We want to build a running humanoid robot, two legs and two arms, for university teams and labs that enter robot road races. They need something that runs a half marathon on tarmac at about 8 km/h, with the battery changed at the roadside, by hand and without tools. We expect to sell 50 a year. The control people are planning for 19 driven axes and a 57.6 V nominal supply, which our chargers already suit, so keep both.

It should be adult-sized and pass a normal 2.0 by 0.8 m doorway with its arms hanging. Target mass is 49.5 kg ready to run. One leg has to take landings of 2.5 times the robot's weight with the knee well bent. The arms swing for balance and carry 2 kg strapped to each end with the elbows bent; they don't need to grasp anything. It runs outdoors in road spray and grit, though not in heavy rain. It must see the road ahead and all round, and know its position and heading by satellite. Every team brings its own computer, a box of 116 x 112 x 38 mm, and wants to reach it without opening the rest. We need a stop button on the robot and a radio stop. The crew lifts it by a strap from a gantry.

We have our own mills, lathes and assembly benches. Around us are the usual suppliers for castings, forgings, sheet metal, gears, heat treatment, plastics and rubber moulding, printing, circuit boards, springs, plating and painting.

**Design reasoning**

**What a landing asks**

I start at the knee, because running is hardest on it. With 400 mm each for thigh and shank, the legs give an adult height. My mass estimate is 56.5 kg, above the target, so I size for that: 2.5 x 56.5 x 9.81 = 1.39 kN on one foot. With the knee bent 72° and the foot under the hip, the load passes 400 x sin 36° = 235 mm from the knee, which makes 326 N m. The leg also stands 115 mm outside the hip's roll axis, so roll needs 1.39 x 115 = 159 N m. In the swing the knee turns about 100° in a quarter of a second. That is 7 rad/s on average and about 11 in the middle.

Nineteen axes go out as five per leg (hip yaw, roll and pitch, knee, ankle), four per arm (shoulder pitch, roll and yaw, elbow) and one at the waist.

**One kind of joint, in two sizes**

A 100:1 strain-wave gear would hold the torque easily, but at 14 rad/s its motor would turn at 13,400 rpm, and every landing would have to drive the rotor back through that ratio. A single planetary stage of 4.86:1 is at the other end: 220 N m at the hip would need 48 N m from the motor, a stack of about 77 mm. Two planetary stages in one 81-tooth ring fit between them.

- **Large unit, at waist and hips:** 23.6:1, with a frameless motor of 102 mm and a 16 mm stack. 10 x 23.6 x 0.94 = 222 N m, for a rating of 220.
- **Knee:** 31.1:1 and a 20 mm stack. 12.4 x 31.1 x 0.94 = 362 N m, for a rating of 360. Its top speed is 14 rad/s. Its output stage has four planets instead of three.
- **Small unit, 80 mm across, at arms and ankles:** 3.4 x 23.6 x 0.94 = 75 N m.

Suns, planets and their pins are case-hardened 16MnCr5; ring gears are 42CrMo4. Housings are turned from 6061, and the output carriers from 7075. Every output runs on one crossed-roller bearing. At hip yaw and roll the whole leg hangs off to one side of the bearing. A landing with full pitch torque tilts the yaw bearing by 159 N m sideways and 1.39 x 39.5 + 220 = 275 N m fore and aft, 318 N m together. The roll bearing lies 97 mm behind the leg, which makes 1.39 x 97 + 220 = 355 N m. So these two get a 70 x 90 x 10 bearing where the other large units have a slim 80 x 96 x 8.

**Keeping the leg light below the hip**

A knee motor at the knee is the simple layout. At roughly 2.3 kg and 0.4 m from the hip it adds 0.37 kg m², and at 100 rad/s² that takes 37 N m from every swing. I put the knee unit beside the hip pitch unit instead, and drive the shank by a 45 mm crank and a 400 mm link inside the thigh. A belt on pulleys of that radius would have to pull 8 kN.

The link runs in front, so it is in tension when the knee bears weight. Its lever is angled so that its best arm falls near the middle of the travel. At 72° the arm is 43 mm and the link carries 326 / 0.043 = 7.6 kN. The narrowest metal is beside the bearing in the eye, 120 mm², so 63 MPa. At the straight end, -15°, the arm is only 15.4 mm; full torque there would mean 23 kN and 195 MPa. The 7075 yields at about 500 MPa, but the bore's edge sees more than this mean, so the eye's life under every step has to be worked out. Needle bearings of this size have a static rating below 23 kN, so the controller must hold the torque back near the straight end; how far has to be worked out from the maker's rating, then tested.

The ankle's small unit sits 110 mm below the knee. At the ankle itself its inertia about the hip would be about 2.5 times as large. A 35 mm crank and a rod drive the foot. The unit could give 75 N m, but I limit the ankle to 59. The arm is 26.8 mm at both ends of travel, so that puts at most 2.2 kN in the rod.

**A thigh that is also a gearbox mount**

The thigh must hold the link, carry the knee unit and resist hip yaw's twist. An open channel is easy to mill but soft in torsion, so I close it: a beam and a cover, both milled from 7075, screwed and dowelled along both seams. The dowels are pressed into the beam and have 0.1 mm of room in the cover, because six round holes in two pieces never agree exactly.

Six M6 x 90 bolts clamp the knee unit between thigh and hip adapter. Six 5 mm dowels on a 54 mm radius take knee and hip torque together: 580 / (6 x 0.054) = 1.8 kN each, or 91 MPa in shear.

**Torso, packs and head**

The waist unit hangs in a milled tub with its output downward, which leaves the pelvis free for the two yaw units. Two 16S packs of 7.5 Ah stand side by side above it and slide out backwards, each held by two captive thumb screws and one plug. The team's computer sits on the chest under its own cover; four M3 screws release the cover together with its frame. The head carries a 360° laser scanner and a depth camera tilted at the road. Two satellite antennas stand 340 mm apart on a deck over the shoulders, for heading as well as position.

**Making fifty a year**

Fifty robots mean 50 left thigh beams. A die or forging tool for each such piece would serve too few, so the structure is milled and the round parts are turned. That asks for corners a cutter can reach, and for pockets open to one side. The torso's front and back plates are laser-cut and then tapped; its side and top plates have pockets and are milled. The light covers, neck and head are powder-printed PA12, which allows curved 1.5 to 2.5 mm shells with screw bosses inside. Soles, cushions and hand balls are moulded, since rubber and foam need only simple tools. Motors, bearings, seals, packs, the robot's own computer and the sensors are bought.

**Wires through turning joints**

Each unit has its own driver board, and supply and data are chained from one to the next through the hollow shafts. The wires lie loose between two rubber grips, so the twist never reaches a plug. Hip pitch is nearest to its limit: 164.5° from mid-travel to its stop over about 83 mm of wire is 1,980° per metre, and I allow this wire about 2,020. That margin is thin, so the wire's life has to be tested. End stops on the hips, waist and arms keep the wires from winding up. The ankle's thin lead crosses the knee inside the fork, between two clips.

**Putting it together**

Each unit is built whole on the bench, then pushed into its seat and screwed there. The yaw units go into the pelvis first, then waist and torso, then each leg from the hip down and each arm outward. The thigh cover goes on after crank and link, and centres on the crank's journal and the knee axle before its screws are tightened. For service, four screws open the cap over a driver; at the knee, the unit has to come off its adapter.

**Check against the brief**

- **19 axes, 57.6 V:** met.
- **Adult size and doorway:** met; 1,755 mm high and about 562 mm wide with the arms hanging and the elbows slightly bent, which keeps the hands clear of the hips.
- **49.5 kg:** missed. I estimate 56.5 kg, 14 percent over, much of it in the leg units. To lose 7 kg, leg units and structure would have to be designed anew. Does the buyer want that before release, or may the robot weigh 56.5 kg?
- **Landing at 2.5 times weight:** not shown yet. The knee's peak torque covers the sum, 326 of 360 N m at 72°, or 349 with 2 kg on each arm, but by about a tenth at best, on an estimated mass and gear efficiency. It must be measured before release, and the motor lengthened if it falls short. It runs out at about 80° of bend, or 75° with those loads. The structure's strength under shock is to be tested. The ankle is weaker: 59 N m lets the load stand only 59 / 1.39 = 42 mm ahead of it, so hard landings must come down that close to the ankle.
- **2 kg on each arm:** met with bent elbows. At 2.5 g the load asks 2 x 24.5 x 0.305 = 15 N m of the elbow, and the forearm about 3 more, of 20 lasting. With the upper arm swung 30° forward, the load asks 23 N m of the shoulder for a moment, of 75 at peak. Held straight out, load and arm together reach about the shoulder's 20 N m lasting.
- **Half marathon at 8 km/h:** to be tested. The packs hold 864 Wh; if running takes 1 kW, that is 52 minutes or 6.9 km, so three changes. Motor and driver heat over that time is also open.
- **Pack change by hand:** met, with two thumb screws and one plug to each pack. With both out the robot folds, so whether it hangs on its strap or stands on one pack meanwhile has to be worked out. How long it takes is to be tested.
- **Spray and grit:** to be tested. Grommets, bulkheads and silicone boots shut most openings near the electronics, but the fan slots, the chest cover's vents and the air notch above them stay open. All three need filter mats before release, and the cooling behind them has to be tested too. The neck's two cable holes, and the plug openings of the hip yaw and shoulder roll drivers behind their vented covers, must be shut as well. The needle bearings of knee, knee crank, ankle and links have no seals, and must get them.
- **Road view, position and heading:** sensors fitted; their performance is to be tested. The view all round is missed straight behind, where the head's own shell reaches down over most of the scanner's lens, and in a narrow sector on each side ahead, where the head's cheeks stand in its way. Before release the shell behind must be cut back to above the lens, and a small camera on each side must see past the cheeks; its place and its port have to be worked out.
- **Team's computer:** met for size and access: four screws lay it bare, and the frame round it leaves 142 x 232 mm; it has to accept the packs' voltage. The model holds it by screw ears, so a holder for a box without them has to be worked out.
- **Stops:** fitted, with a button on the back and a radio relay, but not yet safe. There are no brakes, so a stopped robot folds and needs the gantry. It could come down on whoever pressed the button, so before release the stop must be changed to call for a crouch first and cut the drives a fixed time later, whatever the controller does. With a failed controller it still falls, so the crew must stop a misbehaving robot by radio, from beyond its reach. How fast it can crouch from a run has to be tested on the gantry.
- **Lifting:** met for a steady lift: 554 N on two M5 screws makes 20 MPa in shear and about 25 in tension from the bar's overhang, and even plain steel yields above 200. The lifting bar is on the chest, so the robot hangs leaning back. Catching a fall is to be tested.

Two ranges are shorter in use than in the joint. The antennas stop the shoulder's roll at about 168° of 178, and the hip pitch caps can meet when the two hips together yaw about 20° inward. They meet sooner if the legs are rolled outward too: at 25° each, the caps are only 2 mm apart before any yaw. The controller has to know both.

None of the changes that I ask for before release is in the model yet: it still lacks the filter mats, the closures for the neck's and drivers' openings, the needle bearings' seals, the side cameras and the stop that crouches first, and its head shell still reaches down over the scanner's lens.

design.py (build123d, millimetres) builds the pieces and their assembly, and ends with product, the parts list, where each made piece names the folder of its shop programs. Its other words: bodies: what moves as one, the first standing still; joins: how the copies of a body hold; joints: a tree, each at 0 in the pose drawn; loops: pins that close a linkage; couples: gears, screws, belts and cables; order: each copy with the way it comes from, and how far; show: about six seconds of the product at work; yearly: how many are made in a year; spec: the ratings, loads, sizes and flows of such a product; drives: what moves each axis; tools: tool points with their payload; balances: it walks, flies, swims or balances; harnesses: wires and cables with their ends, holds and runs, cut to length; tolerances: datums, sizes and fits that matter, by piece. Part 1 of 6:

FILE: design.py
"""Running humanoid with 19 axes, in race trim. Each link is drawn with X forward, Y to its left and Z up."""
import functools
import math
from bisect import bisect
from collections import defaultdict
from dataclasses import dataclass, replace
from itertools import accumulate

from build123d import *


def grid(xs, ys):
    return [(x, y) for x in xs for y in ys]


def both(*values):
    return [side * value for value in values for side in (1, -1)]


# Fits, on the diameter
PRESS, SLIP, BOND, PILOT_PLAY = 0.04, 0.04, 0.06, 0.1
JOURNAL_PRESS, CLOSE_SLIP = 0.01, 0.02  # k5 under an inner ring; G7 round a ring that slides
OVERHUNG_PRESS = {7: 0.04, 8: 0.05, 10: 0.05, 16: 0.06}  # by the size of its seat, for a pin that stands out of light metal; it goes into the warmed piece
CARRIER_SWELL = 0.02  # off an output carrier's bearing seat, which grows as its pins go in
KNURL = 0.08  # a straight knurl is drawn smooth, at the size of its blank
RUBBER_SQUEEZE, SEAL_SQUEEZE = 0.6, 0.3
SEAT_PRESS, CUP_PRESS = 0.02, 0.04  # off the bore: N7 for ball bearings and dowels, R6 for drawn cups in light metal
LEAD_IN, GAP = 0.4, 0.5
CLEARANCE = {2: 2.4, 2.5: 2.9, 3: 3.4, 4: 4.5, 5: 5.5, 6: 6.6, 8: 9}  # ISO 273 medium
COUNTERBORE = {3: 6.5, 4: 8, 5: 10, 6: 11}  # DIN 974
CAP_HEAD = {2.5: 4.5, 3: 5.5, 4: 7, 5: 8.5, 6: 10}  # ISO 4762
PITCH = {2: 0.4, 2.5: 0.45, 3: 0.5, 4: 0.7, 5: 0.8, 6: 1, 8: 1.25}  # ISO 261 coarse
COUNTERSINK = 2.24  # ISO 10642, times d

# Joint units
RING_TEETH, SUN_TEETH, PLANET_TEETH, PLANETS, BACKLASH, PRESSURE_ANGLE = 81, 21, 30, 3, 0.08, 25
RING_PITCH, THREAD_RELIEF, CROSSED_WIDTH, BOARD_THICK, PILOT_HIGH = 0.75, 1.2, 8, 1.6, 2
FAST_WIDTH, SPRING_FITTED, SPANNER_HOLE, SPANNER_DEEP, SPANNER_HOLES = 6, 1, 1.5, 2.5, 12
PIN_HEAD, PIN_PRESS, RUNNING, THIN_WASHER, END_PLAY = 0.8, 0.03, 0.01, 0.5, 0.1  # RUNNING comes off a pin that is a raceway: g5
SHIELD_WEB, SHIELD_RIM, CAP_WALL, CAP_ROOF = 1.5, 3, 1.5, 1.2
CARRIER_WELLS = {"Leg": (20, 10, 26), "Hip": (16, 15, 22), "Arm": (14, 6, 16)}  # they lighten the output carriers: diameter, depth, radius
BOARD_SCREW, BOARD_ANGLES, LEAD_ANGLE, HUB_HOLE, WINDOW_DEEP = 2.5, (40, 140, 270), 90, {"Leg": 15, "Arm": 9}, 10
SHIELD_SCREW, SHIELD_ANGLES, SHIELD_TAP = 2, (15, 195), 7
TUBE_WALL, TUBE_SEAT, SEAT_CORNER = 0.5, 18, 1.5
SUN_WASHER, SUN_SINK, RING_SINK = 1, 0.8, 0.3  # the slow sun ends short in its spline, which centres the rear washer; the threaded rings lie under the front face


@dataclass(frozen=True)
class Unit:
    """One size of joint unit. Z is its axis, 0 the housing's front face if its bearing is a slim one, and the output looks toward +Z."""
    size: str
    build: str  # names the pieces that the knee has of its own
    front: str  # names housing and output carrier
    rings: str  # names the ring gear, and the output bearing with its rings and seal
    stage: str  # names the pieces of the fast stage
    fast_sun: int
    planets: int  # of the slow stage
    motor_peak: float
    phase_wire: tuple  # AWG, lasting amps
    outside: float
    core: float
    module: float
    slow_width: float
    fast_hub: float  # on each side of a fast planet's teeth
    carrier_thick: float
    ring_outside: float
    crossed: tuple  # the output bearing: name, bore, width
    nut_thick: float
    plate: float  # of the link that carries the unit
    hub: float
    pilot: float
    slow_pin: tuple  # journal, seat, length of the seat, bore of the planet
    fast_pin: tuple
    hollow: float  # the bore of the slow sun
    shank: float
    wall: float
    stator: tuple  # outside, bore, stack, end winding
    rotor_bore: float
    code_wheel: tuple  # bore, outside
    ball: tuple  # name, bore, outside, width
    mount: tuple  # thread, radius
    output: tuple  # thread, radius
    cap_screw: tuple  # thread, radius
    pegs: tuple  # dowels in the housing's rear face: diameter, length, depth, angles
    stop: tuple  # the end stop's pin: diameter, length, radius
    board: float
    lead_slot: tuple  # radius of the leads, length of their slot, its half width
    leads: tuple  # pitch and size of the driver's holes for the phases
    window: tuple  # for the incoming plugs: wide, off centre
    boot: tuple  # closes the window: reach from the axis, and middle, width and height of each slot for a plug or lead
    cap_deep: float  # from the driver's seat
    gap_pad: tuple  # under the driver's bridges: long, wide, from the axis
    socket_in: float  # from the axis to the mouth of the socket at the rim
    socket_out: float
    grams: tuple  # stator, rotor, crossed rollers, output encoder magnet
    case: str = ""  # names housing, end shield and cap where the unit has a case of its own

    overhung = property(lambda u: u.crossed[2] > CROSSED_WIDTH)
    bearing_bore = property(lambda u: u.crossed[1])
    bearing_outside = property(lambda u: u.bearing_bore + 2 * u.crossed[2])
    fast_planet = property(lambda u: (RING_TEETH - u.fast_sun) // 2)
    slow_orbit = property(lambda u: u.module * (SUN_TEETH + PLANET_TEETH) / 2)
    fast_orbit = property(lambda u: u.module * (u.fast_sun + u.fast_planet) / 2)
    slow_press = property(lambda u: OVERHUNG_PRESS[u.slow_pin[1]])
    fast_long = property(lambda u: FAST_WIDTH + 2 * u.fast_hub)
    ratio = property(lambda u: (1 + RING_TEETH / SUN_TEETH) * (1 + RING_TEETH / u.fast_sun))
    tube = property(lambda u: u.hollow - 2 * GAP)
    passage = property(lambda u: max(u.tube - 2 * TUBE_WALL, 6.5))
    sun_washer = property(lambda u: (u.hollow, math.floor(2 * u.module * (SUN_TEETH - 1.6)) / 2, SUN_WASHER))
    board_circle = property(lambda u: u.board / 2 - 3.5)
    board_flat = property(lambda u: u.lead_slot[0] + 2.5)
    stop_seat = property(lambda u: u.stop[0])
    z_front = property(lambda u: u.crossed[2] - CROSSED_WIDTH)
    z_plate = property(lambda u: u.z_front + u.plate)
    z_output = property(lambda u: u.z_plate + 1)
    z_rings = property(lambda u: u.z_front - RING_SINK)
    z_nut = property(lambda u: u.z_front - u.nut_thick)
    z_bearing = property(lambda u: u.z_nut - u.crossed[2])
    z_carrier = property(lambda u: u.z_bearing - 2)
    z_gears = property(lambda u: u.z_carrier - THIN_WASHER - END_PLAY)
    z_slow = property(lambda u: u.z_gears - u.slow_width)
    z_middle = property(lambda u: u.z_carrier - planet_room(u.slow_width) - u.carrier_thick)
    z_ring = property(lambda u: u.z_bearing if u.overhung else u.z_gears)
    z_sun = property(lambda u: u.z_middle + SUN_SINK)
    z_pinion = property(lambda u: u.z_sun - SUN_WASHER - END_PLAY)
    z_fast = property(lambda u: u.z_middle - THIN_WASHER - END_PLAY - u.fast_hub - FAST_WIDTH)
    z_hub = property(lambda u: u.z_fast - GAP)
    z_floor = property(lambda u: u.z_middle - planet_room(u.fast_long))
    z_wall = property(lambda u: u.z_floor - u.wall)
    z_stack = property(lambda u: u.z_wall - 1 - u.stator[3] - u.stator[2])
    z_shield = property(lambda u: u.z_stack - u.stator[3] - 1)
    z_front_ball = property(lambda u: u.z_wall + 1 - u.ball[3])
    z_rear_ball = property(lambda u: u.z_shield + 4.5)
    z_shank = property(lambda u: u.z_rear_ball + u.ball[3])
    z_rear = property(lambda u: u.z_shield - SHIELD_WEB)
    z_flange = property(lambda u: u.z_rear - SHIELD_WEB)
    z_board = property(lambda u: u.z_rear - SHIELD_RIM)
    z_brim = property(lambda u: u.z_board - 2)
    z_cap = property(lambda u: u.z_board - u.cap_deep)


def journal_for(width):
    """The length of a pin that carries a thrust washer and a hub of this width."""
    return THIN_WASHER + width + 2 * END_PLAY


def planet_room(width):
    return round(journal_for(width) + PIN_HEAD + GAP, 3)


def planet_angles(count, sun):
    """As evenly spaced as the teeth of sun and ring allow."""
    steps = RING_TEETH + sun
    return [k * steps // count * 360 / steps for k in range(count)]


# At its peak each motor shears 63 kPa in its air gap. Hips, waist and arms are geared 23.6 : 1, the knee 31.1 : 1, at 94 %
LEG = Unit("Leg", "Leg", "Leg", "Leg", "Hip", fast_sun=21, planets=3, motor_peak=10, phase_wire=(14, 24), outside=118, core=107, module=1, slow_width=10, fast_hub=1, carrier_thick=6,
           ring_outside=89, crossed=("RA8008", 80, 8), nut_thick=4, plate=6, hub=66, pilot=20, slow_pin=(12, 10, 12, 15), fast_pin=(8, 7, 6, 11), hollow=13, shank=18, wall=2.5,
           stator=(102, 80, 16, 2.5), rotor_bore=72, code_wheel=(17, 50), ball=("6805", 25, 37, 7), mount=(5, 54), output=(6, 26), cap_screw=(3, 55),
           pegs=(2.5, 6, 4.5, (0,)), stop=(8, 14, 40), board=96, lead_slot=(42.5, 22, 3.5), leads=(4.6, 2.2), window=(28, -4),
           boot=(53, (0, 15.5, 9), (-13, 2, 4)), cap_deep=13, gap_pad=(40, 7, 32), socket_in=42, socket_out=25, grams=(350, 100, 110, 1.8))
# Hip yaw and roll carry the overhung leg. A step of 2.5 x weight with peak pitch torque asks 9.6 kN of their bearing, whose static rating is over 20 kN
HIP = replace(LEG, front="Hip", rings="Hip", crossed=("SX011814", 70, 10), plate=9, grams=(350, 100, 180, 1.8))
YAW = replace(HIP, case="Yaw", outside=112, mount=(5, 51), cap_screw=(2.5, 53.3))  # it bears no lasting torque, so its fins are low and the pelvis is slim
KNEE = replace(LEG, build="Knee", front="Knee", stage="Knee", fast_sun=15, planets=4, motor_peak=12.4, hollow=8, shank=12, stator=(102, 80, 20, 2.5), mount=(6, 55),
               output=(6, 27.5), pegs=(4, 14, 7, (60, 240)), window=(16, 0), grams=(430, 126, 110, 1.2))
ARM = Unit("Arm", "Arm", "Arm", "Arm", "Arm", fast_sun=21, planets=3, motor_peak=3.4, phase_wire=(20, 6.5), outside=80, core=73, module=0.7, slow_width=6, fast_hub=0, carrier_thick=4,
           ring_outside=62, crossed=("RA5008", 50, 8), nut_thick=4, plate=5, hub=46, pilot=16, slow_pin=(8, 7, 8, 10), fast_pin=(8, 7, 4, 10), hollow=10, shank=12.5, wall=2,
           stator=(68, 54, 12, 2), rotor_bore=47, code_wheel=(14, 38), ball=("6803", 17, 26, 5), mount=(3, 37), output=(4, 18), cap_screw=(2.5, 37.3),
           pegs=(2.5, 6, 4.5, (0,)), stop=(5, 10, 28), board=65, lead_slot=(29, 16, 3), leads=(3.4, 1.2), window=(16, 0),
           boot=(39, (0, 4.5, 7)), cap_deep=14, gap_pad=(22, 4, 22), socket_in=28, socket_out=17.5, grams=(115, 43, 80, 1.5))
FIN, FIN_GROOVE, FIN_GROOVES, WIDE_GROOVE, FRONT_FLANGE, GEAR_WALL, CAP_TAP = 1.2, 2.8, 12, 8.8, 14, 3, 7
KNEE_ROOTS = (98, 101, 104)  # of the last gaps round the knee's gears, where its wall leads the tie bolts' load out to the motor room
ADAPTER_OUTSIDE, ADAPTER_LAP, ADAPTER_LONG, ADAPTER_FLOOR, ADAPTER_TAP, ADAPTER_WINDOW = 121, 3, 25, 6, 12.5, 12
TIE_BOLT, TIE_HOLE = 90, 6.4  # through the knee unit, in ISO 273 fine holes
THIGH_KEYS = (5, 12, 7, 54, both(15, 105, 135))  # the dowels between knee unit and thigh: diameter, length, depth, radius, angles
BOOT_WALL, KNEE_GRIP, PLUG_HIGH = 1.5, 56, 4.2  # the outer face of the grip in the adapter's window; a Micro-Fit's middle over its board
KNEE_LEAD = ADAPTER_WINDOW / 2 + 1 - BOARD_THICK - PLUG_HIGH  # off the middle of that grip

# Axes
HIP_HALF, ROLL_FORWARD, LEG_OUT, THIGH, SHANK, SOLE_DROP = 87.5, 39.5, 115, 400, 400, 70
SHOULDER_HALF, SHOULDER_HIGH, SHOULDER_TILT, ROLL_OUT, ROLL_DROP = 165, 614, 25, 56.5, 16.5
YAW_DROP, ELBOW_DROP, ELBOW_FORWARD, FOREARM = 134, 198, 18.5, 338
RANGE = {"waist": (-135, 135), "hip yaw": (-25, 25), "hip roll": (-25, 25), "hip pitch": (-180, 145), "knee": (-15, 117), "ankle": (-50, 30),
         "shoulder pitch": (-164, 164), "shoulder roll": (-19, 178), "shoulder yaw": (-74, 255), "elbow": (-72, 150)}
OVERRUN = 2  # from the end of a range to its stop
STOP_DEEPER = {"shoulder yaw": 4, "elbow": 4}  # by which a stop pin and its seat are longer in a link of 6061
# Each range is that of the joint itself. The antennas stop a shoulder's roll at about 168, and the controller keeps the limbs off each other

WAIST_TURN = -8
POSE = {"Left": {"hip yaw": -4, "hip roll": -6, "hip pitch": 37, "knee": 21, "ankle": 14, "shoulder pitch": -5, "shoulder roll": 31, "shoulder yaw": 8, "elbow": -49},
        "Right": {"hip yaw": 0, "hip roll": -7, "hip pitch": -67, "knee": 81, "ankle": -5, "shoulder pitch": 32, "shoulder roll": 32, "shoulder yaw": 0, "elbow": -27}}

# Covers and cables
COVER, THIN_COVER, SEAM, TAPPING, TAPPING_PILOT, COVER_BOSS = 2, 1.5, 0.3, 3.5, 2.7, 10
TRUNK_BUNDLE, HIP_BUNDLE, LOOSE_BUNDLE, THIN_BUNDLE, PACK_BUNDLE, GRIP_THICK = 7.5, 5.5, 4.7, 4.5, 9.8, 3
FINE_BUNDLE, FINE_BRAID, CLIP_REACH, CLIP_WIDE, CLIP_THICK = 3, 3.5, 7, 7, 1  # four fine wires, loose and in their braid, and the clip for it
GROMMET, LARGE_GROMMET = 10, 14

# Pelvis: heights from the hip's pitch axis
YAW_FRONT, PELVIS_RIM, PELVIS_RADIUS, WAIST_FACE = 98, 4, 58, 189
BRIDGE_HALF, BRIDGE_POST, BRIDGE_WIDE, BRIDGE_TOP = 46, 10, 62, 8
BRIDGE_FEET = grid(both(BRIDGE_HALF - BRIDGE_POST / 2), (-20, 0, 20))
PELVIS_SKIN = [(102.5, 58, 58), (117, 67, 69), (131, 67, 69), (139, 58.5, 60), (176, 58, 58), (179, 54, 54), (187.5, 44, 49)]  # z, back and side, front; full above, to clear the yaw units
PELVIS_PANEL = (136, 38, 138, 74)  # the raised panel in front: wide, high, the height of its middle, its face
PELVIS_SCREWS, PELVIS_VENT, PELVIS_VENTS = grid(both(18), (140,)), (54, 3), grid(both(108), (151, 158, 165))
PELVIS_RIB, PELVIS_RIBS = (3, 76), ((146, 60), (153, 59.5), (160, 59))  # round each end, between the vents: high, from the middle; lower edge and radius of each

# Hip
ROLL_FRONT, RING_RADIUS, YAW_PLATE, YAW_HALF, ROLL_SKIRT, ROLL_CABLE = -48, 63, 10, 35, 6, 68
YAW_HAUNCH = (14, 18, 17, 10.5)  # by which the wall thickens from the roll axis up; then along the plate, down the wall, radius of its ends
CRADLE_ROOM, HEAD_ROOM = 107, 17  # in the wall's face, for the cradle's swing and the screws' heads
CRADLE_HALF, CRADLE_FOOT, CRADLE_HIGH, CRADLE_WIDE, CRADLE_BAY = 16, 10, 90, 60, 66
STRAP_WIDE, STRAP_EAR, STRAP_SCREWS = 24, (9, 68.5), grid((-11, -2), both(64))

# Thigh: y from the leg's plane
THIGH_HEAD, THIGH_FRONT, THIGH_BACK, KNEE_CHEEK, THIGH_WALL = 65, 62, -12, 32, 3
THIGH_INNER, THIGH_SPLIT, THIGH_OUTER, FORK_INNER, CHEEK_THICK, FORK_ROOM = -6, 20, 37, -36, 9, 62
THIGH_FLARE, THIGH_EDGE, COVER_EDGE, COVER_ROOM, FLOOR_STEPS = (-90, -345), 7, 10, 32, (-100, -124, -149, -175, -200, -226, -251, -277, -302)
THIGH_SCREWS = [polar(57, 100), polar(57, 150), polar(57, 222), (-3, -130), (-3, -200), (-3, -270), (-8, -322)]
THIGH_DOWELS, THIGH_CABLE = [polar(57, 198), (-3, -165), (-3, -235)], (-4, -80)
SEAM_BOSS, SEAM_WELL = 3.5, 5.6  # radius of the bosses in the front wall, ahead of the link's swing, and the notches for the heads
SEAM_SCREWS, SEAM_DOWELS = (grid([THIGH_FRONT - SEAM_BOSS], heights) for heights in ((-60, -150, -240, -330), (-105, -195, -285)))
SEAM_POSITION = 0.05  # the position zone of each dowel hole in beam and cover
THIGH_BOSS, BOSS_EDGE, BOSS_WELLS = (96, 9), 3, (24, 33.5, 8)  # the wells that lighten it: diameter, radius, count
KNEE_CRANK, KNEE_LEVER, LINK_PIN, LINK_THICK, LINK_EYE, LINK_WIDE, PIN_COLLAR = 45, 35, 16, 12, 16, 18, 1.5
CRANK_HUB, CRANK_CHEEK, CRANK_WEB, CRANK_BRIDGE, CRANK_DOWEL = 35.5, 6, 15.5, (26, 6), 14  # the web's half width, and the bridge's corner nearest the link
CRANK_HOLES = (60, 120, -120, -60)  # in the knee's output, degrees from the crank
CRANK_PIN_BORE, CRANK_BEARING = 7, (25, 30, 37, 12)  # journal, inner ring, cup, width
CUP_OUTSIDE, CLIP = {8: 12, 16: 22}, {8: (6, 12, 0.7), 16: (12, 23, 1.3)}  # ISO 3245; DIN 6799: groove, outside, thickness
LINK_RIB = (82, 332, 6, 8.5, 13)  # the ribs' start, end and height, and the width and depth of the groove between them
LINK_WAIST = (41, 12, 30)  # its distance from the lower pin, its width, and the radius of its reliefs
KNEE_AXLE, KNEE_NEEDLES, AXLE_TAP, AXLE_WELL, AXLE_COLLAR, WASHER = 20, (26, 16), 14, 14, 3, 1
THIGH_CLIP, SHANK_CLIP = (-9.5, -348), (36.5, -40)  # the screws of the clips that hold the ankle's lead above and below the knee
BUMPER, FOLD_FACE = (16, 26, 4), (170, 35, 52)  # the fold stop on the thigh: angle of its face, distance from the knee, middle along the face
HUB_GAP, SHIM_OUTSIDE = WASHER + END_PLAY, {8: 14, 12: 18, 16: 22, 20: 35}  # DIN 988; the knee's has the size of an AS2035

# Shank and foot plate
SHANK_HALF, KNEE_HUB, ANKLE_UNIT_DROP, ARM_RING, ANKLE_HUB, SHANK_WEB = 13, 22, 110, 44, 15, 12  # the web takes the hip yaw's torque
ANKLE_CRANK, ANKLE_LEVER, ROD_PIN, ROD_THICK, ROD_EYE, ROD_WIDE, ANKLE_AXLE, ANKLE_NEEDLES = 35, 170, 8, 8, 10, 10, 12, (16, 10)
ANKLE_TAIL, ANKLE_STOP = (40, 261, 6), (6, 40, 31)  # the shank's tail: length, angle, tip radius; the pins that it meets: diameter, length, how far along it
HEEL, TOE, FOOT_PLATE, MIDSOLE_THICK, SOLE_THICK = (-38, 32), (134, 35), 4, 14, 3  # the round ends of the foot's plate: x of the centre, radius
FOOT_WIDE, FOOT_TOP = 2 * TOE[1], SOLE_THICK + MIDSOLE_THICK + FOOT_PLATE - SOLE_DROP
CHEEK_WINDOW = [(-27, -35, 9), (8, -35, 9), (-2, -29, 9), (-27, -22, 9)]
CALF = [(66, -44, 48, -19, 38, 4), (88, -55, 50, -21, 40, 4), (115, -59, 51, -22, 41, 4), (160, -55, 44, -22, 40, 4), (240, -51, 31, -21, 39, 4), (345, -50, 26, -21, 38, 4)]
CALF_SCREWS, SHANK_FLUTES = [(0, -172), (0, -315)], ([(0, -194, 17), (0, -295, 14.5)], [(0, -334, 13.5), (0, -372, 12.5)])
SHANK_WINDOW = [(24, -14, 9), (-2, -34, 12), (-6, -50, 12), (19, -50, 12)]

# Shoe: a black upper on a thick pale sole, which flares at the heel
LAST = [(FOOT_TOP - 2, *HEEL, *TOE), (-39, -38, 32, 129, 33), (-29, -38, 31, 98, 30), (-19, -37, 31, 56, 28), (-8, -36, 30, 16, 27), (14, -33, 28, -8, 26)]  # z, then heel and toe as above
SHOE_COLLAR = [(-80, 12), (-56, 10, 12), (-42, -14, 16), (18, -14, 20), (50, 0)]  # the upper's edge, from the side
INSTEP_SCREWS, HEEL_SCREWS = [(62, 0), (138, 0)], grid((-55,), both(7))
MIDSOLE_WALL, MIDSOLE_EDGE = 5.5, [(-100, -28), (-30, -32, 150), (50, -44, 200), (190, -44)]  # its rim round the upper, and that rim's edge from the side
SOLE_HEEL, SOLE_TOE, SOLE_FLAT, ROCKER = (-46, 41), (134, 43), (-50, 105), 300  # the tread is flat between two x, and curves up beyond them on this radius
TREAD, TREAD_GROOVES = (4, 1.2), range(-42, 99, 20)

# Arm
SHOULDER_FLANGE, SHOULDER_HEEL, SHOULDER_FOOT, SHOULDER_FRONT, ARM_SKIRT, ARM_COVE, ARM_ROLL_PLUG = 26, 34, 8, 35, 6, 8.5, 160
SHOULDER_DOME, SHOULDER_BACK = (61, -7, 57), -48  # y, z, radius
SHOULDER_SCREWS = [(52, 35), (95, 14)]
ROLL_PLATE, ROLL_HUB, ROLL_NECK, ROLL_WINDOW = 10, 40, 32, (20, 40)
ROLL_COVER = [(-39, -37, 37, -14, 14, 2.8), (5, -39, 39, -14, 14, 2.8), (50, -34, 34, -13, 13, 2.8), (95, -30, 30, -12, 12, 2.8), (138, -26, 26, -9, 9, 2.8)]
ROLL_COVER_SCREWS = [(-15, -42), (15, -42), (0, -108)]
UPPER_ARM, UPPER_ARM_BORE, UPPER_ARM_FLOOR, YOKE_TOP, YOKE_HEAD, YOKE_SPIGOT = (72, 55, 64), 50, 6, -146, 6, 13  # diameters: top, waist, bottom
ELBOW_FRONT, ARM_CABLE = -27, (62, -108)  # angle and height of the cable's way out
ROOT_HUB, ROOT_THICK, ROOT_BLOCK, ROOT_SQUARE, FOREARM_SIDE, FOREARM_TUBE, BALL = 36, 13, (44, 80), 24, -47, (17, 20), 66
FOREARM_SKIN = [(44, -63, -33, -29, 29, 3.6), (85, -64, -32, -26, 26, 3.2), (140, -66, -28, -23, 23, 2.4), (210, -67, -27, -21, 21, 2), (276, -69, -25, -22, 22, 2)]

# Torso
TORSO_DEEP, TORSO_WIDE, TORSO_LOW, TORSO_TOP, PLATE, SIDE_THICK, SIDE_TOP, TOP_THICK = 140, 200, 262, 638, 3, 6, 524, 6
PLATE_LIP, TUB_TOP, TUB_WALL, TUB_CORNER, TUB_POST, TUB_EDGE = 2, 286, 2.5, 10, 19, 8
TUB_POCKET = [(52, 56, 11), (41, 82, 11), (-41, 82, 11), (-52, 56, 11), (0, 0, -64)]  # in its floor, on each side of the unit
SHELF_SCREWS, SIDE_SCREWS, EDGE_SCREWS, TOP_SCREWS = grid(both(62), both(92)), grid(both(58), (269,)), (300, 405, 510), (-80, 0, 80)
WAIST_CABLE, SCANNER_CABLE, PACK_TIES = (28, 78), (14, -42), grid((0,), both(42))
EAR, MOUNT_FLANGE, MOUNT_THICK, MOUNT_SCREWS = (142, 560), -36, 10, (-22, 0, 22)
PACK, PACK_FRONT, PACK_HALF, PACK_SOCKET, PACK_NOSE, PACK_PLUG = (150, 80, 190), 15, 56, (38, 18, 20), (32, 12, 15), 42
CHEST_Z, CHEST_FRAME, CHEST_FOOT, CHEST_FACE, CHEST_CROWN = 450, (188, 262, 12), (170, 246), (134, 72), 83
CHEST_FLANGE, CHEST_OPENING, CHEST_SCREWS, CHEST_COVER_SCREWS = 3, (142, 232), grid(both(89), both(100)), grid(both(77), both(70))
COMPUTER, COMPUTER_EARS, PLATFORM_Z, USER_Z = (116, 112, 38), grid(both(63), both(40)), 352, 400
POWER_BOARD, POWER_Z, POWER_HOLES, STANDOFF = (150, 108), 570, grid(both(69), both(48)) + [(-22, 2), (24, 47)], 5
LIMB_AMPS, ANKLE_AMPS = {"waist": 3, "left leg": 20, "right leg": 20, "left arm": 2, "right arm": 2}, 3  # lasting, in a sprint
LIMB_FUSES = {"waist": (10, 28.5, -36), "left leg": (25, 2.5, -36), "right leg": (25, -23.5, -36), "left arm": (5, 52.5, -32), "right arm": (5, -58.5, -32)}  # amps, and the holder's peg
SOCKETS = {"left pack": ("XT60", 2.8, 47), "right pack": ("XT60", -17.2, 47), "waist": ("XT60", 26, -46), "left leg": ("XT60", 0, -46), "right leg": ("XT60", -26, -46),
           "waist data": ("JST GH 2", 42.6, -46), "left leg data": ("JST GH 2", 16.6, -46), "right leg data": ("JST GH 2", -9.4, -46),
           "left arm": ("Micro-Fit 2x2", 57, -42), "right arm": ("Micro-Fit 2x2", -54, -42), "platform computer": ("XT30", -40, 8), "user computer": ("XT30", 54, 16),
           "left fan": ("JST PH 2", 66, -12), "right fan": ("JST PH 2", -68, -2), "stop": ("JST XH 4", 62, 4), "scanner": ("JST PH 3", -58, 44), "brake": ("XT30", -34, -6),
           "radio": ("JST GH 5", 40, 44), "inertial": ("JST GH 4", -38, -46), "host": ("USB-B", -38, 44)}  # on the power board, from J1 on
RESISTOR, RESISTOR_HOLES, RESISTOR_Z = (140, 40, 12), grid(both(74), both(14)), 588
PACK_TAB, CLINCH_NUT = 14, (5.4, 0.9, 7.9, 2)  # from a pack to its thumb screws; shank and body of their nuts
FAN, FAN_AT, FAN_HOLES = (40, 10), (42, 455), grid(both(16), both(16))
IMU, IMU_AT, STOP_AT, PACK_CABLE_Z, ARMPIT = (24, 36, 12), (0, 400), (92, 570), 503, (0, 496)
SIDE_PANELS = [(116, 146, (0, 354)), (76, 48, (-20, 458)), (48, 30, (-34, 502)), (48, 30, (34, 502))]
FRONT_WINDOWS = [(140, 100, 514), (100, 104, 396)]  # behind the chest box
LIFT_BAR, LIFT_SCREWS = (76, 18, 14), grid(both(31), (618,))
DECK_Z, DECK_THICK, PILLARS, ANTENNA_HALF, ANTENNA = 713, 3, grid(both(56), (66, 130)), 170, (90, 72, 34)
RECEIVER, RECEIVER_HALF, DECK_SLOT, ANTENNA_LEAD = (100, 54, 34), 98, 73, 148
MODEM, MODEM_LIFT = (100, 42, 28), 10  # one under each hanging case, on spacers over the shoulder's mount
STACK_SIDE, MODEM_Z = RECEIVER_HALF + RECEIVER[1] / 2, TORSO_TOP + MODEM_LIFT
MODEM_HALF, CASE_TAPS, CASE_TAP_HIGH, CASE_TAP_DEEP = STACK_SIDE - MODEM[1] / 2, (-38, 0, 38), 14, 6  # tapped holes along each flank of a case
BRACE, BRACE_WINDOW, BRACE_HEIGHTS = (88, 1.5), (26, 20), (MODEM_Z + CASE_TAP_HIGH, DECK_Z - CASE_TAP_HIGH)
FAIRING, FAIRING_SCREWS = [(DECK_Z + DECK_THICK, 90, 59.5, 102), (738, 56, 59.5, 68)], grid(both(20), (65.5,))  # z, length, inner and outer edge
DECK_CABLES, ROOF_EDGE, BULKHEAD_SCREWS = grid((28,), both(DECK_SLOT)), 98.5, grid((11,), both(51))
ROOF_POCKETS = [*((66, 42, (-15, y)) for y in both(73)), (22, 114, (-47, 0))]  # in its underside

# Head
NECK = [(TORSO_TOP, -48, 62, 54, 18), (712, -48, 62, 54, 18), (728, -52, 60, 57, 30), (778, -46, 44, 44, 36)]  # z, back, front, half width, corner
NECK_BEAD = (4, 1.6, 40)  # round the collar's widest part: high, proud, where it ends in front
COLLAR_BACK, COLLAR_SLOPE, NECK_SCREWS = (-30, 776), 30, grid((-24, 38), both(43))
# Head and jaw are one egg: z, back, front, half width, how full the front is, x of the widest line. Its top is a dome
SKULL = [(708, 50, 86, 17, 2.4, 68), (715, 41, 92, 27, 2.5, 67), (729, 27, 96, 37, 2.7, 64), (750, 5, 99, 49, 3, 59), (775, -23, 101, 59, 3.3, 51),
         (798, -40, 102, 64, 3.4, 45), (885, -44, 103, 65, 3, 42)]
CROWN, NAPE_FULLNESS, SKULL_SEAM = 70, 2.1, 46
SKULL_RIM = [(-60, 792), (20, 823, 120), (69, 825, 22), (65, 700)]  # from the side: it rises from the nape, and arches over into the jaw
NECK_CABLES, CAP_SCREWS = grid((30,), both(26)), grid((32,), both(37))
BROW, PLATFORM, PLATFORM_BACK, CHIN = 856, 3, -6, SKULL[0][0]
FACE_HALF, FACE_CORNER, CHEEK, JAW = 53, 22, (800, 70), (745, 24)  # the face's opening; height of the centre and radius of its arcs
TONGUE, TONGUE_Z, TONGUE_BACK, CHIN_SEAT, CHIN_SCREWS = (44, 46), 697, 49, 58, grid(both(10), (701, 682))
SCANNER, SCANNER_X, SCANNER_HOLES = (65, 60), 19, grid(both(18), both(24))
CAMERA, CAMERA_AT, CAMERA_TILT, CAMERA_HOLES = (90, 25, 25), (67, 840), 40, grid((0,), both(22.5))


# ---------------------------------------------------------------- sketches and features that many pieces share

def polar(radius, angle, centre=(0, 0)):
    return (centre[0] + radius * math.cos(math.radians(angle)), centre[1] + radius * math.sin(math.radians(angle)))


def shifted(points, by):
    return [(x + by[0], y + by[1]) for x, y in points]


def slant(angle, out, along):
    """A point on a line that passes the origin at the distance `out` and faces toward `angle`; along runs clockwise."""
    return polar(along, angle - 90, polar(out, angle))


def flank_angle(hub, tip, length):
    """From a tapered lever's centre line to the way that its flank faces."""
    return math.degrees(math.acos((hub - tip) / length))


def bolt_circle(radius, count=6, first=30, centre=(0, 0)):
    return [polar(radius, first + k * 360 / count, centre) for k in range(count)]


def facing(origin, normal, x_dir=(1, 0, 0)):
    return Plane(origin, x_dir=x_dir, z_dir=normal)


def outline(corners, plane=Plane.XY):
    """A sketch through (x, y) or (x, y, corner radius)."""
    with BuildSketch() as sketch:
        with BuildLine():
            Polyline(*[c[:2] for c in corners], close=True)
        make_face()
        for x, y, radius in (c for c in corners if len(c) > 2):
            fillet(sketch.vertices().sort_by_distance((x, y, 0))[0], radius)
    face = sketch.face()
    return plane * (face if face.normal_at().Z > 0 else -face)


def half_section(corners):
    """The half section of a turned piece, through (diameter, z) or (diameter, z, chamfer)."""
    spots, points = [Vector(c[0] / 2, c[1]) for c in corners], []
    for k, corner in enumerate(corners):
        beside = (spots[k - 1], spots[(k + 1) % len(spots)])
        points += [spots[k] + (p - spots[k]).normalized() * corner[2] for p in beside] if len(corner) > 2 else [spots[k]]
    return outline([(p.X, p.Y) for p in points], Plane.XZ)


def ring_section(bore, outside, low, high, edge=0.0):
    return half_section([(d, z, edge) if edge and d else (d, z) for d, z in ((bore, low), (outside, low), (outside, high), (bore, high))])


def discs(plane, points, diameter):
    with BuildSketch(plane) as sketch:
        with Locations(*points):
            Circle(diameter / 2)
    return sketch.sketch


def pad(plane, width, height, radius=0.0, at=(0, 0)):
    with BuildSketch(plane) as sketch:
        with Locations(at):
            RectangleRounded(width, height, radius) if radius else Rectangle(width, height)
    return sketch.sketch


def belt(circles, plane=Plane.XY):
    """The outline that runs anticlockwise round (x, y, radius) circles on their tangents; a negative radius is a hollow."""
    tangents = []
    for (x0, y0, r0), (x1, y1, r1) in zip(circles, circles[1:] + circles[:1]):
        angle = math.degrees(math.atan2(y1 - y0, x1 - x0) - math.acos((r0 - r1) / math.hypot(x1 - x0, y1 - y0)))
        tangents.append((Vector(polar(r0, angle, (x0, y0))), Vector(polar(r1, angle, (x1, y1)))))
    with BuildSketch() as sketch:
        with BuildLine():
            for (start, end), (onward, _) in zip(tangents, tangents[1:] + tangents[:1]):
                Line(start, end)
                TangentArc(end, onward, tangent=end - start)
        make_face()
    return plane * sketch.face()


def spots(plane, points):
    """Places on a face, with Z out of the metal: for holes, and for the screws that go into them."""
    return [plane.location * Pos(*p) for p in points]


def drill(places, diameter, depth):
    with Locations(*places):
        Cylinder(diameter / 2, depth, align=(Align.CENTER, Align.CENTER, Align.MAX), mode=Mode.SUBTRACT)


def countersunk(places, thread, depth, over=0.2):
    drill(places, CLEARANCE[thread], depth)
    head = COUNTERSINK * thread
    with Locations(*[p * Pos(0, 0, over) for p in places]):
        Cone(thread / 2, head / 2 + over, (head - thread) / 2 + over, align=(Align.CENTER, Align.CENTER, Align.MAX), mode=Mode.SUBTRACT)


def counterbored(places, thread, depth, above):
    """places lie on the seats of the heads."""
    drill(places, CLEARANCE[thread], depth)
    drill([p * Pos(0, 0, above) for p in places], COUNTERBORE[thread], above)


def gear_flanks(module, teeth, thinner=BACKLASH, addendum=1.0, dedendum=1.25):
    """Radius and half angle of points up one flank of an involute tooth."""
    pitch = module * teeth / 2
    base, root, tip = pitch * math.cos(math.radians(PRESSURE_ANGLE)), pitch - dedendum * module, pitch + addendum * module
    involute = lambda r: math.tan(a := math.acos(min(base / r, 1))) - a
    half = lambda r: math.degrees((math.pi * module / 2 - thinner) / (2 * pitch) + involute(pitch) - involute(r))
    return [(r, half(r)) for r in ([root] if root < base - 0.1 else []) + [base if root < base - 0.1 else root, pitch, tip]]


def gear_outline(z, module, teeth, **form):
    """A spur gear with one tooth centred on +X."""
    flank, step = gear_flanks(module, teeth, **form), 360 / teeth
    with BuildLine() as tooth:
        for side in (-1, 1):
            points = [polar(r, side * a) for r, a in flank]
            ThreePointArc(*points[-3:])
            if len(points) > 3:
                Line(*points[:2])
        (root, low), (tip, high) = flank[0], flank[-1]
        ThreePointArc(polar(tip, -high), polar(tip, 0), polar(tip, high))
        Line(polar(root, low), polar(root, step - low))
    return Plane.XY.offset(z) * Face(Wire([edge.rotate(Axis.Z, k * step) for k in range(teeth) for edge in tooth.edges()]))


UP, DOWN, ORIGIN = (0, 0, 1), (0, 0, -1), [(0, 0)]
INNER_TEETH = dict(thinner=-BACKLASH, addendum=1.25, dedendum=0.9)
SPLINE_TEETH = dict(thinner=-0.04, addendum=1.1, dedendum=0.6)


def level(z):
    return Plane.XY.offset(z)


def under(z, points):
    """Places on a face that looks down, given as seen from above."""
    return [Pos(x, y, z) * Rot(180, 0, 0) for x, y in points]


# ---------------------------------------------------------------- sculpted skins

def cross_section(x, y0, y1, z0, z1, n, mid, slope, side):
    """The outline across X at x: y0 to y1 wide at height mid, z0 to z1 high. n: 2 an ellipse, 3 full, 6 nearly square; (above, below) if they differ. Both halves lean in from mid by slope, the draft."""
    y, half, edges = (y0 + y1) / 2, (y1 - y0) / 2, []
    for high, power in zip((z1 - mid, z0 - mid), n if isinstance(n, tuple) else (n, n)):
        if abs(high) < 1e-6:
            edges.append(Edge.make_line((x, y1, mid), (x, y0, mid)))
            continue
        lean = min(slope * abs(high), 0.6 * half)
        turns = [k * math.pi / 400 for k in range(401)]
        rise = [abs(math.sin(t)) ** (2 / power) if 0 < k < 400 else 0 for k, t in enumerate(turns)]
        fine = [Vector(x, y + (half - lean * r) * math.copysign(abs(math.cos(t)) ** (2 / power), math.cos(t)), mid + high * r) for t, r in zip(turns, rise)]
        run = [0, *accumulate((b - a).length for a, b in zip(fine, fine[1:]))]
        spots = [(bisect(run, s := run[-1] * k / 12) - 1, s) for k in range(1, 12)]
        points = [fine[0], *(fine[i] + (fine[i + 1] - fine[i]) * ((s - run[i]) / (run[i + 1] - run[i])) for i, s in spots), fine[-1]]
        ways = [Vector(0, -lean, way * high).normalized() * (run[-1] / 12) for way in (1, -1)]
        edges.append(Edge.make_spline(points, ways, parameters=list(range(13)), scale=False))
    return Wire([edges[side < 0], Edge.make_line((x, y0, mid), (x, y1, mid))] if side else edges)


def rounded(s, depth, how):
    """Rows that close the end s over depth: a "dome", a barrel about "y" or "z" (which narrows at its tip, for draft), or "flat" with an edge of that radius."""
    x, y0, y1, z0, z1, n, mid = s
    y, out = (y0 + y1) / 2, []
    for f in (0.12, 0.2, 0.3, 0.4, 0.5, 0.6, 0.7, 0.8, 0.87, 0.93, 0.97, 0.99, 1):
        fy, fz = {"dome": (f, f), "y": (1, f), "z": (f, 1 - (1 - f) ** 4 * 1.3), "flat": (1, 1)}[how]
        edge = abs(depth) * (1 - f) * (how == "flat")
        out.append((x + depth * (1 - math.sqrt(1 - f * f)), y + (y0 - y) * fy + edge, y + (y1 - y) * fy - edge, mid + (z0 - mid) * fz + edge, mid + (z1 - mid) * fz - edge, n, mid))
    return out


def even(rows):
    """Rows at even steps, on curves that pass through the given ones and never overshoot them: a loft through uneven sections bulges."""
    flat = [(*r[:5], *(r[5] if isinstance(r[5], tuple) else (r[5], r[5])), r[6]) for r in rows]
    steps = [math.hypot(b[0] - a[0], max(abs(v - u) for u, v in zip(a[1:5], b[1:5]))) for a, b in zip(flat, flat[1:])]
    rates = [[(v - u) / h for u, v in zip(a, b)] for a, b, h in zip(flat, flat[1:], steps)]
    slopes = [rates[0], *([2 * p * q / (p + q) if p * q > 0 else 0 for p, q in zip(a, b)] for a, b in zip(rates, rates[1:])), rates[-1]]
    out, count = [], min(max(round(sum(steps) / 15), 20), 40)
    for i in range(count):
        s, k = i * sum(steps) / (count - 1), 0
        while k < len(steps) - 1 and s > steps[k]:
            s, k = s - steps[k], k + 1
        t, h = s / steps[k], steps[k]
        r = [(1 + 2 * t) * (1 - t) ** 2 * a + t * (1 - t) ** 2 * h * p + t * t * (3 - 2 * t) * b + t * t * (t - 1) * h * q for a, b, p, q in zip(flat[k], flat[k + 1], slopes[k], slopes[k + 1])]
        out.append((*r[:5], (r[5], r[6]), r[7]))
    return out


def laid(rows, wall, start, end, past):
    rows = [(*r[:5], r[5] if len(r) > 5 else 2.5, r[6] if len(r) > 6 else (r[3] + r[4]) / 2) for r in rows]
    if wall:
        slope = lambda k, i: (rows[min(k + 1, len(rows) - 1)][i] - rows[max(k - 1, 0)][i]) / (rows[min(k + 1, len(rows) - 1)][0] - rows[max(k - 1, 0)][0])
        rows = [(r[0], *(r[i] + wall * math.hypot(1, slope(k, i)) * (1 if i % 2 else -1) for i in range(1, 5)), *r[5:]) for k, r in enumerate(rows)]
    for way, how in ((1, start), (-1, end)):
        first, rest = (rows[0], rows[1:]) if way > 0 else (rows[-1], rows[-2::-1])
        first = (first[0] + way * (wall if how else -past * bool(wall)), *first[1:])
        rows = ((rounded(first, way * max(how[0] - wall, 1), how[1]) if how else [first]) + rest)[::way]
    return even(rows)


def skin(rows, wall=0.0, start=None, end=None, side=0, past=1.0, draft=0.0, at=Plane.XY):
    """A smooth solid along X through rows (x, y0, y1, z0, z1, n, mid); n and mid may be left off; mid = z0 (a flat bottom) is for solid bodies with square or dome ends only.
    start, end: (depth, "dome", "y", "z" or "flat") closes that end inside the first or last x, round or with an edge radius, and the next row lies further in than depth; None cuts it square and leaves it open.
    With wall: the room inside, which runs past an open end. side: 1 or -1 gives only what lies above or below mid; a room then reaches 1 past it, so that a half shell is the one less the other. at: where X, Y and Z lie."""
    rows = [(*r[:6], r[6] - side * bool(wall)) for r in laid(rows, wall, start, end, past)]
    near = [(rows[max(k - 1, 0)], rows[min(k + 1, len(rows) - 1)]) for k in range(len(rows))]
    steep = [min(math.hypot(1, max(abs(b[1] - a[1]), abs(b[2] - a[2])) / (b[0] - a[0])), 4) for a, b in near]
    return Solid.make_loft([at * cross_section(*r, math.tan(math.radians(draft)) * s, side) for r, s in zip(rows, steep)])


# ---------------------------------------------------------------- joint units

def mount_spots(u, z):
    return spots(level(z), bolt_circle(u.mount[1]))


def output_spots(u, z):
    """The knee leaves out the two that would lie under its crank's web."""
    return spots(level(z), [polar(u.output[1], a) for a in CRANK_HOLES] if u is KNEE else bolt_circle(u.output[1]))


def slow_centres(u):
    return [polar(u.slow_orbit, a) for a in planet_angles(u.planets, SUN_TEETH)]


def dowel_spot(u, z):
    return Pos(-(u.pilot / 2 + u.output[1]) / 2, 0, z)


def cap_spots(u, z):
    return under(z, bolt_circle(u.cap_screw[1], 4, 45))


def board_spots(u, z):
    return under(z, [polar(u.board_circle, a) for a in BOARD_ANGLES])


def shield_spots(u, z):
    return under(z, [polar(u.cap_screw[1], a) for a in SHIELD_ANGLES])

def key_spots(z):
    return spots(level(z), [polar(THIGH_KEYS[3], a) for a in THIGH_KEYS[4]])


def peg_centres(u):
    return [polar(u.cap_screw[1], a) for a in u.pegs[3]]


def housing_grooves(u):
    """Root diameter, bottom and top of the gaps between the cooling fins. The small unit has one plain waist; hip yaw and roll stand in still air, and their deep gaps are wide."""
    waist = u.ring_outside + 2 * GEAR_WALL
    if u is ARM:
        return [(u.core, u.z_rear + 8.5, u.z_wall + 2), (waist, u.z_wall + 2, u.z_carrier), (u.core, u.z_carrier, -9.5)]
    lows = [-FRONT_FLANGE - FIN_GROOVE - k * (FIN + FIN_GROOVE) for k in range(FIN_GROOVES)]
    if u.overhung:
        tops = [u.z_bearing - k * (FIN + WIDE_GROOVE) for k in range(3)]
        return [(waist, top - WIDE_GROOVE, top) for top in tops] + [(u.core, low, low + FIN_GROOVE) for low in lows if low < u.z_wall]
    deep, cone = sum(low > u.z_wall + 2 for low in lows), KNEE_ROOTS if u is KNEE else ()
    roots = (waist,) * (deep - len(cone)) + cone + (u.core,) * (FIN_GROOVES - deep)
    return [(root, low, low + FIN_GROOVE) for root, low in zip(roots, lows)]


def housing(u):
    """Gear room in front, motor room behind, and between them a wall with the rotor's front bearing. The knee's is dowelled and tied between thigh and adapter."""
    thread, seat, floor = u.bearing_outside + 2, u.ball[2] - SEAT_PRESS, u.z_floor
    relief, stack = u.z_nut - THREAD_RELIEF, u.z_stack + u.stator[2]
    shoulder = [(u.ring_outside, u.z_bearing - 1), (u.bearing_outside, u.z_bearing - GAP)] if u.overhung else [(u.ring_outside, u.z_bearing, LEAD_IN), (u.bearing_outside, u.z_bearing)]
    with BuildPart() as piece:
        revolve(half_section([
            (thread, u.z_front), (u.outside, u.z_front, SEAT_CORNER if u.overhung else LEAD_IN), (u.outside, u.z_rear, LEAD_IN), (u.stator[0], u.z_rear, LEAD_IN),
            (u.stator[0], stack), (u.stator[0] - 2, stack), (u.stator[0] - 2, u.z_wall), (seat + 5, u.z_wall),
            (seat + 5, u.z_front_ball), (seat, u.z_front_ball, LEAD_IN), (seat, u.z_wall + 1), (seat - 3, u.z_wall + 1), (seat - 3, floor),
            (u.ring_outside - 4, floor), (u.ring_outside - 4, u.z_fast), (u.ring_outside, u.z_fast), *shoulder, (u.bearing_outside, relief, LEAD_IN), (thread, relief)]))
        for root, low, high in housing_grooves(u):
            revolve(ring_section(root, u.outside + 1, low, high), mode=Mode.SUBTRACT)
        drill(under(u.z_rear, peg_centres(u)), u.pegs[0] - SEAT_PRESS, u.pegs[2])
        drill(shield_spots(u, u.z_rear), SHIELD_SCREW, SHIELD_TAP)
        if u is KNEE:
            drill([facing(p.position, UP, p.position).location for p in mount_spots(u, 0)], TIE_HOLE, -u.z_rear)
            drill(key_spots(0), THIGH_KEYS[0] - SEAT_PRESS, THIGH_KEYS[2])
        else:
            drill(mount_spots(u, u.z_front), u.mount[0], 2 * u.mount[0] + 2 + u.z_front)
            drill(cap_spots(u, u.z_rear), u.cap_screw[0], CAP_TAP)
    return piece.part


def clamp_ring(u):
    """Screws into the housing and holds the crossed-roller bearing's outer ring. A crown spanner with a pin for each hole tightens it."""
    with BuildPart() as piece:
        revolve(ring_section(u.bearing_outside - 6, u.bearing_outside + 2, u.z_nut, u.z_rings))
        drill(spots(level(u.z_front), bolt_circle(u.bearing_outside / 2 - 1.2, SPANNER_HOLES, 0)), SPANNER_HOLE, SPANNER_DEEP)
    return piece.part


def lock_ring(u):
    """Screws onto the output carrier and holds the inner ring; the lip seal runs on it."""
    with BuildPart() as piece:
        revolve(ring_section(u.bearing_bore - 2, u.bearing_bore + 5, u.z_nut, u.z_rings))
        drill(spots(level(u.z_front), bolt_circle(u.bearing_bore / 2 + 0.8, SPANNER_HOLES, 0)), SPANNER_HOLE, SPANNER_DEEP)
    return piece.part


def output_carrier(u):
    """The knee's pin holes go through, and take the crank's dowels in front."""
    seat, thread, step, (_, pin, deep, _) = u.bearing_bore - CARRIER_SWELL, u.bearing_bore - 2, u.z_nut - THREAD_RELIEF, u.slow_pin
    recess, floor, flare = u.sun_washer[1] + 2 * PILOT_PLAY, u.z_gears + END_PLAY + SUN_WASHER, [] if u is KNEE else [1]
    with BuildPart() as piece:
        revolve(half_section([
            (u.passage, u.z_output + PILOT_HIGH, *flare), (u.pilot - PILOT_PLAY, u.z_output + PILOT_HIGH, LEAD_IN), (u.pilot - PILOT_PLAY, u.z_output),
            (u.hub, u.z_output, LEAD_IN), (u.hub, u.z_rings), (thread, u.z_rings), (thread, u.z_nut), (thread - 1.2, u.z_nut), (thread - 1.2, step),
            (seat, step, LEAD_IN), (seat, u.z_bearing), (u.bearing_bore + 4, u.z_bearing), (u.bearing_bore + 4, u.z_carrier, LEAD_IN),
            (recess, u.z_carrier), (recess, floor), (u.tube, floor, LEAD_IN), (u.tube, u.z_carrier + TUBE_SEAT), (u.passage, u.z_carrier + TUBE_SEAT)]))
        drill(output_spots(u, u.z_output), u.output[0], 2 * u.output[0] + 4)
        drill(under(u.z_carrier, slow_centres(u)), pin - SEAT_PRESS, u.z_output - u.z_carrier if u is KNEE else deep + GAP)
        if u is not KNEE:
            drill([dowel_spot(u, u.z_output)], u.output[0] - SEAT_PRESS, u.output[0] + 2)
        if well := CARRIER_WELLS.get(u.front):
            drill(under(u.z_carrier, bolt_circle(well[2], PLANETS, 60)), *well[:2])
    return piece.part


def planet_pin(size, width, press=PIN_PRESS):
    """Pressed into a carrier, whose face is z = 0, up to its shoulder. Its head keeps planet and bearing on; the large one is hollow."""
    journal, seat, deep, bore = size
    tight, end, hollow = seat - SEAT_PRESS + press, journal_for(width), seat / 2 * (seat > 8)
    with BuildPart() as piece:
        revolve(half_section([(hollow, -deep), (tight, -deep, LEAD_IN), (tight, 0), (journal - RUNNING, 0), (journal - RUNNING, end),
                              (bore + 2.5, end), (bore + 2.5, end + PIN_HEAD), (hollow, end + PIN_HEAD)]))
    return piece.part


def ring_gear(u):
    """A ground pilot centres it; the knurl round the slow stage cuts into the housing and takes the torque. At hip yaw and roll the output bearing is clamped on its face."""
    pilot, knurl, high = u.ring_outside - SLIP, u.ring_outside + KNURL, u.z_ring
    with BuildPart() as piece:
        revolve(half_section([(0, u.z_fast), (pilot, u.z_fast, LEAD_IN), (pilot, u.z_slow), (knurl, u.z_slow), (knurl, high), (0, high)]))
        extrude(gear_outline(u.z_fast, u.module, RING_TEETH, **INNER_TEETH), -u.z_fast, UP, mode=Mode.SUBTRACT)
    return piece.part


def spur_gear(u, teeth, bore, low, width, hub=0):
    with BuildPart() as piece:
        extrude(gear_outline(low + hub, u.module, teeth), width - 2 * hub, UP)
        if hub:
            extrude(discs(level(low), ORIGIN, bore + 5), width)
        drill([Pos(0, 0, low + width)], bore, width)
    return piece.part


def fast_planet(u):
    return spur_gear(u, u.fast_planet, u.fast_pin[3], 0, u.fast_long, u.fast_hub)


def slow_sun(u):
    """Its teeth run on into the middle carrier as a spline. It centres itself between its planets, and a thrust washer at each end keeps the carrier off the pins' heads."""
    return spur_gear(u, SUN_TEETH, u.hollow, u.z_sun, u.z_gears - u.z_sun)


def fast_sun(u):
    """Its shank slides where the hub carries a bearing, and is knurled where the hub is solid."""
    pilot, knurl = u.shank - CLOSE_SLIP, u.shank + KNURL
    with BuildPart() as piece:
        extrude(gear_outline(u.z_hub, u.module, u.fast_sun), u.z_pinion - u.z_hub, UP)
        revolve(half_section([(0, u.z_hub), (pilot, u.z_hub), (pilot, u.z_front_ball), (knurl, u.z_front_ball), (knurl, u.z_shank, 0.3), (0, u.z_shank)]))
        drill([Pos(0, 0, 0)], u.hollow + GAP, -u.z_rear)
    return piece.part


def middle_carrier(u):
    seat, hollow = u.fast_pin[1], 12
    hub = u.module * (SUN_TEETH / 2 + 1) + 4
    arms = zip(bolt_circle(u.fast_orbit, PLANETS, 0), bolt_circle(hub + hollow, PLANETS, 180 / PLANETS))
    with BuildPart() as piece:
        extrude(belt([circle for pin, gap in arms for circle in ((*pin, seat / 2 + 4), (*gap, -hollow))], level(u.z_middle)), u.carrier_thick, UP)
        extrude(gear_outline(u.z_middle, u.module, SUN_TEETH, **SPLINE_TEETH), u.carrier_thick, UP, mode=Mode.SUBTRACT)
        drill(under(u.z_middle, bolt_circle(u.fast_orbit, PLANETS, 0)), seat - SEAT_PRESS, u.carrier_thick)
    return piece.part


def rotor_hub(u):
    journal, rim, front, rear, tail = u.ball[1] + JOURNAL_PRESS, u.rotor_bore - BOND, u.z_front_ball, u.z_shank, u.code_wheel[0] - BOND
    with BuildPart() as piece:
        revolve(half_section([
            (u.shank, u.z_hub, 0.3), (journal, u.z_hub, LEAD_IN), (journal, front), (journal + 2.5, front), (journal + 2.5, front - GAP),
            (rim, front - GAP, LEAD_IN), (rim, rear + GAP, LEAD_IN), (journal + 2.5, rear + GAP), (journal + 2.5, rear), (journal, rear),
            (journal, u.z_shield + 2.5, LEAD_IN), (tail, u.z_shield + 2.5), (tail, u.z_shield - GAP, 0.3),
            (u.hollow + 1, u.z_shield - GAP), (u.hollow + 1, rear - GAP), (u.shank, rear - GAP)]))
        drill(spots(level(front), bolt_circle((journal + rim) / 4, 8)), HUB_HOLE[u.size], front - rear)
    return piece.part


def shield_slots(u):
    """Centre, length in X and length in Y: one passes the motor's leads, one lets in the tweezers that guide them, and one clears a socket's pins."""
    row, long, half = u.lead_slot
    return [((0, row), long, 2 * half), ((0, (row + u.outside / 2) / 2), 2 * half, u.outside / 2 - row + 2 * half), ((-row, 0), 2 * half, long)]


def end_shield(u):
    """Carries the rotor's rear bearing and the driver. It centres in the housing's bore, two screws hold it down on the wave spring, and the cap clamps its flange."""
    seat, spigot, rim, recess = u.ball[2] + CLOSE_SLIP, u.stator[0] - SLIP, u.board + 1 - PILOT_PLAY, u.code_wheel[1] + 2 * GAP
    top, web, inner = u.z_rear_ball + u.ball[3], u.z_shield + SHIELD_WEB, 2 * u.board_circle - 5
    with BuildPart() as piece:
        revolve(half_section([
            (seat, top, LEAD_IN), (seat + 5, top), (seat + 5, web), (recess + 4, web), (recess + 4, u.z_shield), (spigot, u.z_shield), (spigot, u.z_rear),
            (u.outside, u.z_rear), (u.outside, u.z_flange), (rim, u.z_flange), (rim, u.z_board), (inner, u.z_board), (inner, u.z_rear), (recess, u.z_rear),
            (recess, u.z_shield), (seat - 3, u.z_shield), (seat - 3, u.z_rear_ball - SPRING_FITTED), (seat, u.z_rear_ball - SPRING_FITTED)]))
        for at, *size in shield_slots(u):
            extrude(pad(level(u.z_board), *size, 2.6, at), u.z_shield - u.z_board, mode=Mode.SUBTRACT)
        drill(board_spots(u, u.z_board), BOARD_SCREW, u.z_shield - u.z_board)
        drill(under(u.z_flange, peg_centres(u)), u.pegs[0] + PILOT_PLAY, SHIELD_WEB)
        countersunk(shield_spots(u, u.z_flange), SHIELD_SCREW, SHIELD_WEB)
        if u is KNEE:
            drill(mount_spots(u, u.z_rear), TIE_HOLE, SHIELD_WEB)
        else:
            drill(cap_spots(u, u.z_flange), CLEARANCE[u.cap_screw[0]], SHIELD_WEB)
    return piece.part


def cap(u, opening=0):
    """A notch through wall and roof lays the incoming sockets and their latches open to the fingers, until the boot goes on."""
    room, dome, cone, (wide, off) = u.board + 1, u.board + 1 + 2 * CAP_WALL, 2 if u is ARM else 6.5, u.window
    with BuildPart() as piece:
        revolve(half_section([
            (room, u.z_flange), (u.outside, u.z_flange), (u.outside, u.z_brim, LEAD_IN), (dome, u.z_brim), (dome, u.z_cap, cone), (opening, u.z_cap),
            (opening, u.z_cap + CAP_ROOF), (room, u.z_cap + CAP_ROOF, cone - 1)]))
        drill(cap_spots(u, u.z_brim), CLEARANCE[u.cap_screw[0]], u.z_flange - u.z_brim)
        extrude(pad(level(u.z_cap), 4 * WINDOW_DEEP, wide, 3.2, (u.board / 2 + WINDOW_DEEP, off)), u.cap_deep - 1, mode=Mode.SUBTRACT)
    return piece.part


def boot_outline(u):
    (wide, off), start, end = u.window, u.board / 2 - WINDOW_DEEP, u.boot[0]
    return outline([(start, off - wide / 2, 3.2), (end, off - wide / 2, 1), (end, off + wide / 2, 1), (start, off + wide / 2, 3.2)], level(u.z_cap))


def plug_boot(u):
    """Shuts a cap's notch once the plugs are in. It is bedded in silicone sealant, which also fills its slots round the leads."""
    (wide, off), (end, *slots), floor = u.window, u.boot, u.z_board - 1
    with BuildPart() as piece:
        extrude(boot_outline(u), floor - u.z_cap, UP)
        extrude(pad(level(floor), 2 * (end - BOOT_WALL), wide - 2 * BOOT_WALL, GAP, (0, off)), u.z_cap + BOOT_WALL - floor, mode=Mode.SUBTRACT)
        drill([Pos(0, 0, floor)], u.board + 1, 5)
        for y, width, high in slots:
            extrude(pad(Plane.YZ.offset(end), width, 2 * high, min(width / 2 - 0.1, 1), (y, floor)), -2 * BOOT_WALL, mode=Mode.SUBTRACT)
    return piece.part


def make_knee_adapter():
    """Closes the knee unit and carries it on the hip's pitch output. It has a hole for the stop pin of either leg."""
    u, end = KNEE, KNEE.z_rear - ADAPTER_LONG
    lip, lap, floor, ledge = u.z_rear + ADAPTER_LAP, u.outside + PILOT_PLAY, end + ADAPTER_FLOOR, end + u.stop_seat
    with BuildPart() as piece:
        revolve(half_section([
            (lap, lip, LEAD_IN), (ADAPTER_OUTSIDE, lip, LEAD_IN), (ADAPTER_OUTSIDE, u.z_board - 1), (u.outside, u.z_flange - ADAPTER_TAP - 1), (u.board + 5, ledge - 2),
            (u.board - 1, end), (u.pilot, end, LEAD_IN), (u.pilot, floor), (u.hub + 1, floor), (u.hub + 1, ledge), (u.board + 1, ledge), (u.board + 1, u.z_flange), (lap, u.z_flange)]))
        drill(output_spots(LEG, floor), CLEARANCE[u.output[0]], ADAPTER_FLOOR)
        drill([dowel_spot(LEG, floor)], u.output[0] + PILOT_PLAY, ADAPTER_FLOOR)
        drill(spots(level(ledge), [polar(u.stop[2], a) for a in both(STOPS["hip pitch"][0])]), u.stop[0] - SEAT_PRESS, u.stop_seat)
        drill(mount_spots(u, u.z_flange), u.mount[0], ADAPTER_TAP)
        drill(spots(level(u.z_flange), peg_centres(u)), u.pegs[0] + CLOSE_SLIP, u.pegs[2])
        extrude(pad(Plane.YZ.offset(u.board / 2 - WINDOW_DEEP), u.window[0], ADAPTER_WINDOW, 2.5, (0, u.z_board - 1 - ADAPTER_WINDOW / 2)), 3 * WINDOW_DEEP, mode=Mode.SUBTRACT)
    return piece.part


def sleeve(bore, outside, low, high, edge=0.0):
    with BuildPart() as piece:
        revolve(ring_section(bore, outside, low, high, edge))
    return piece.part
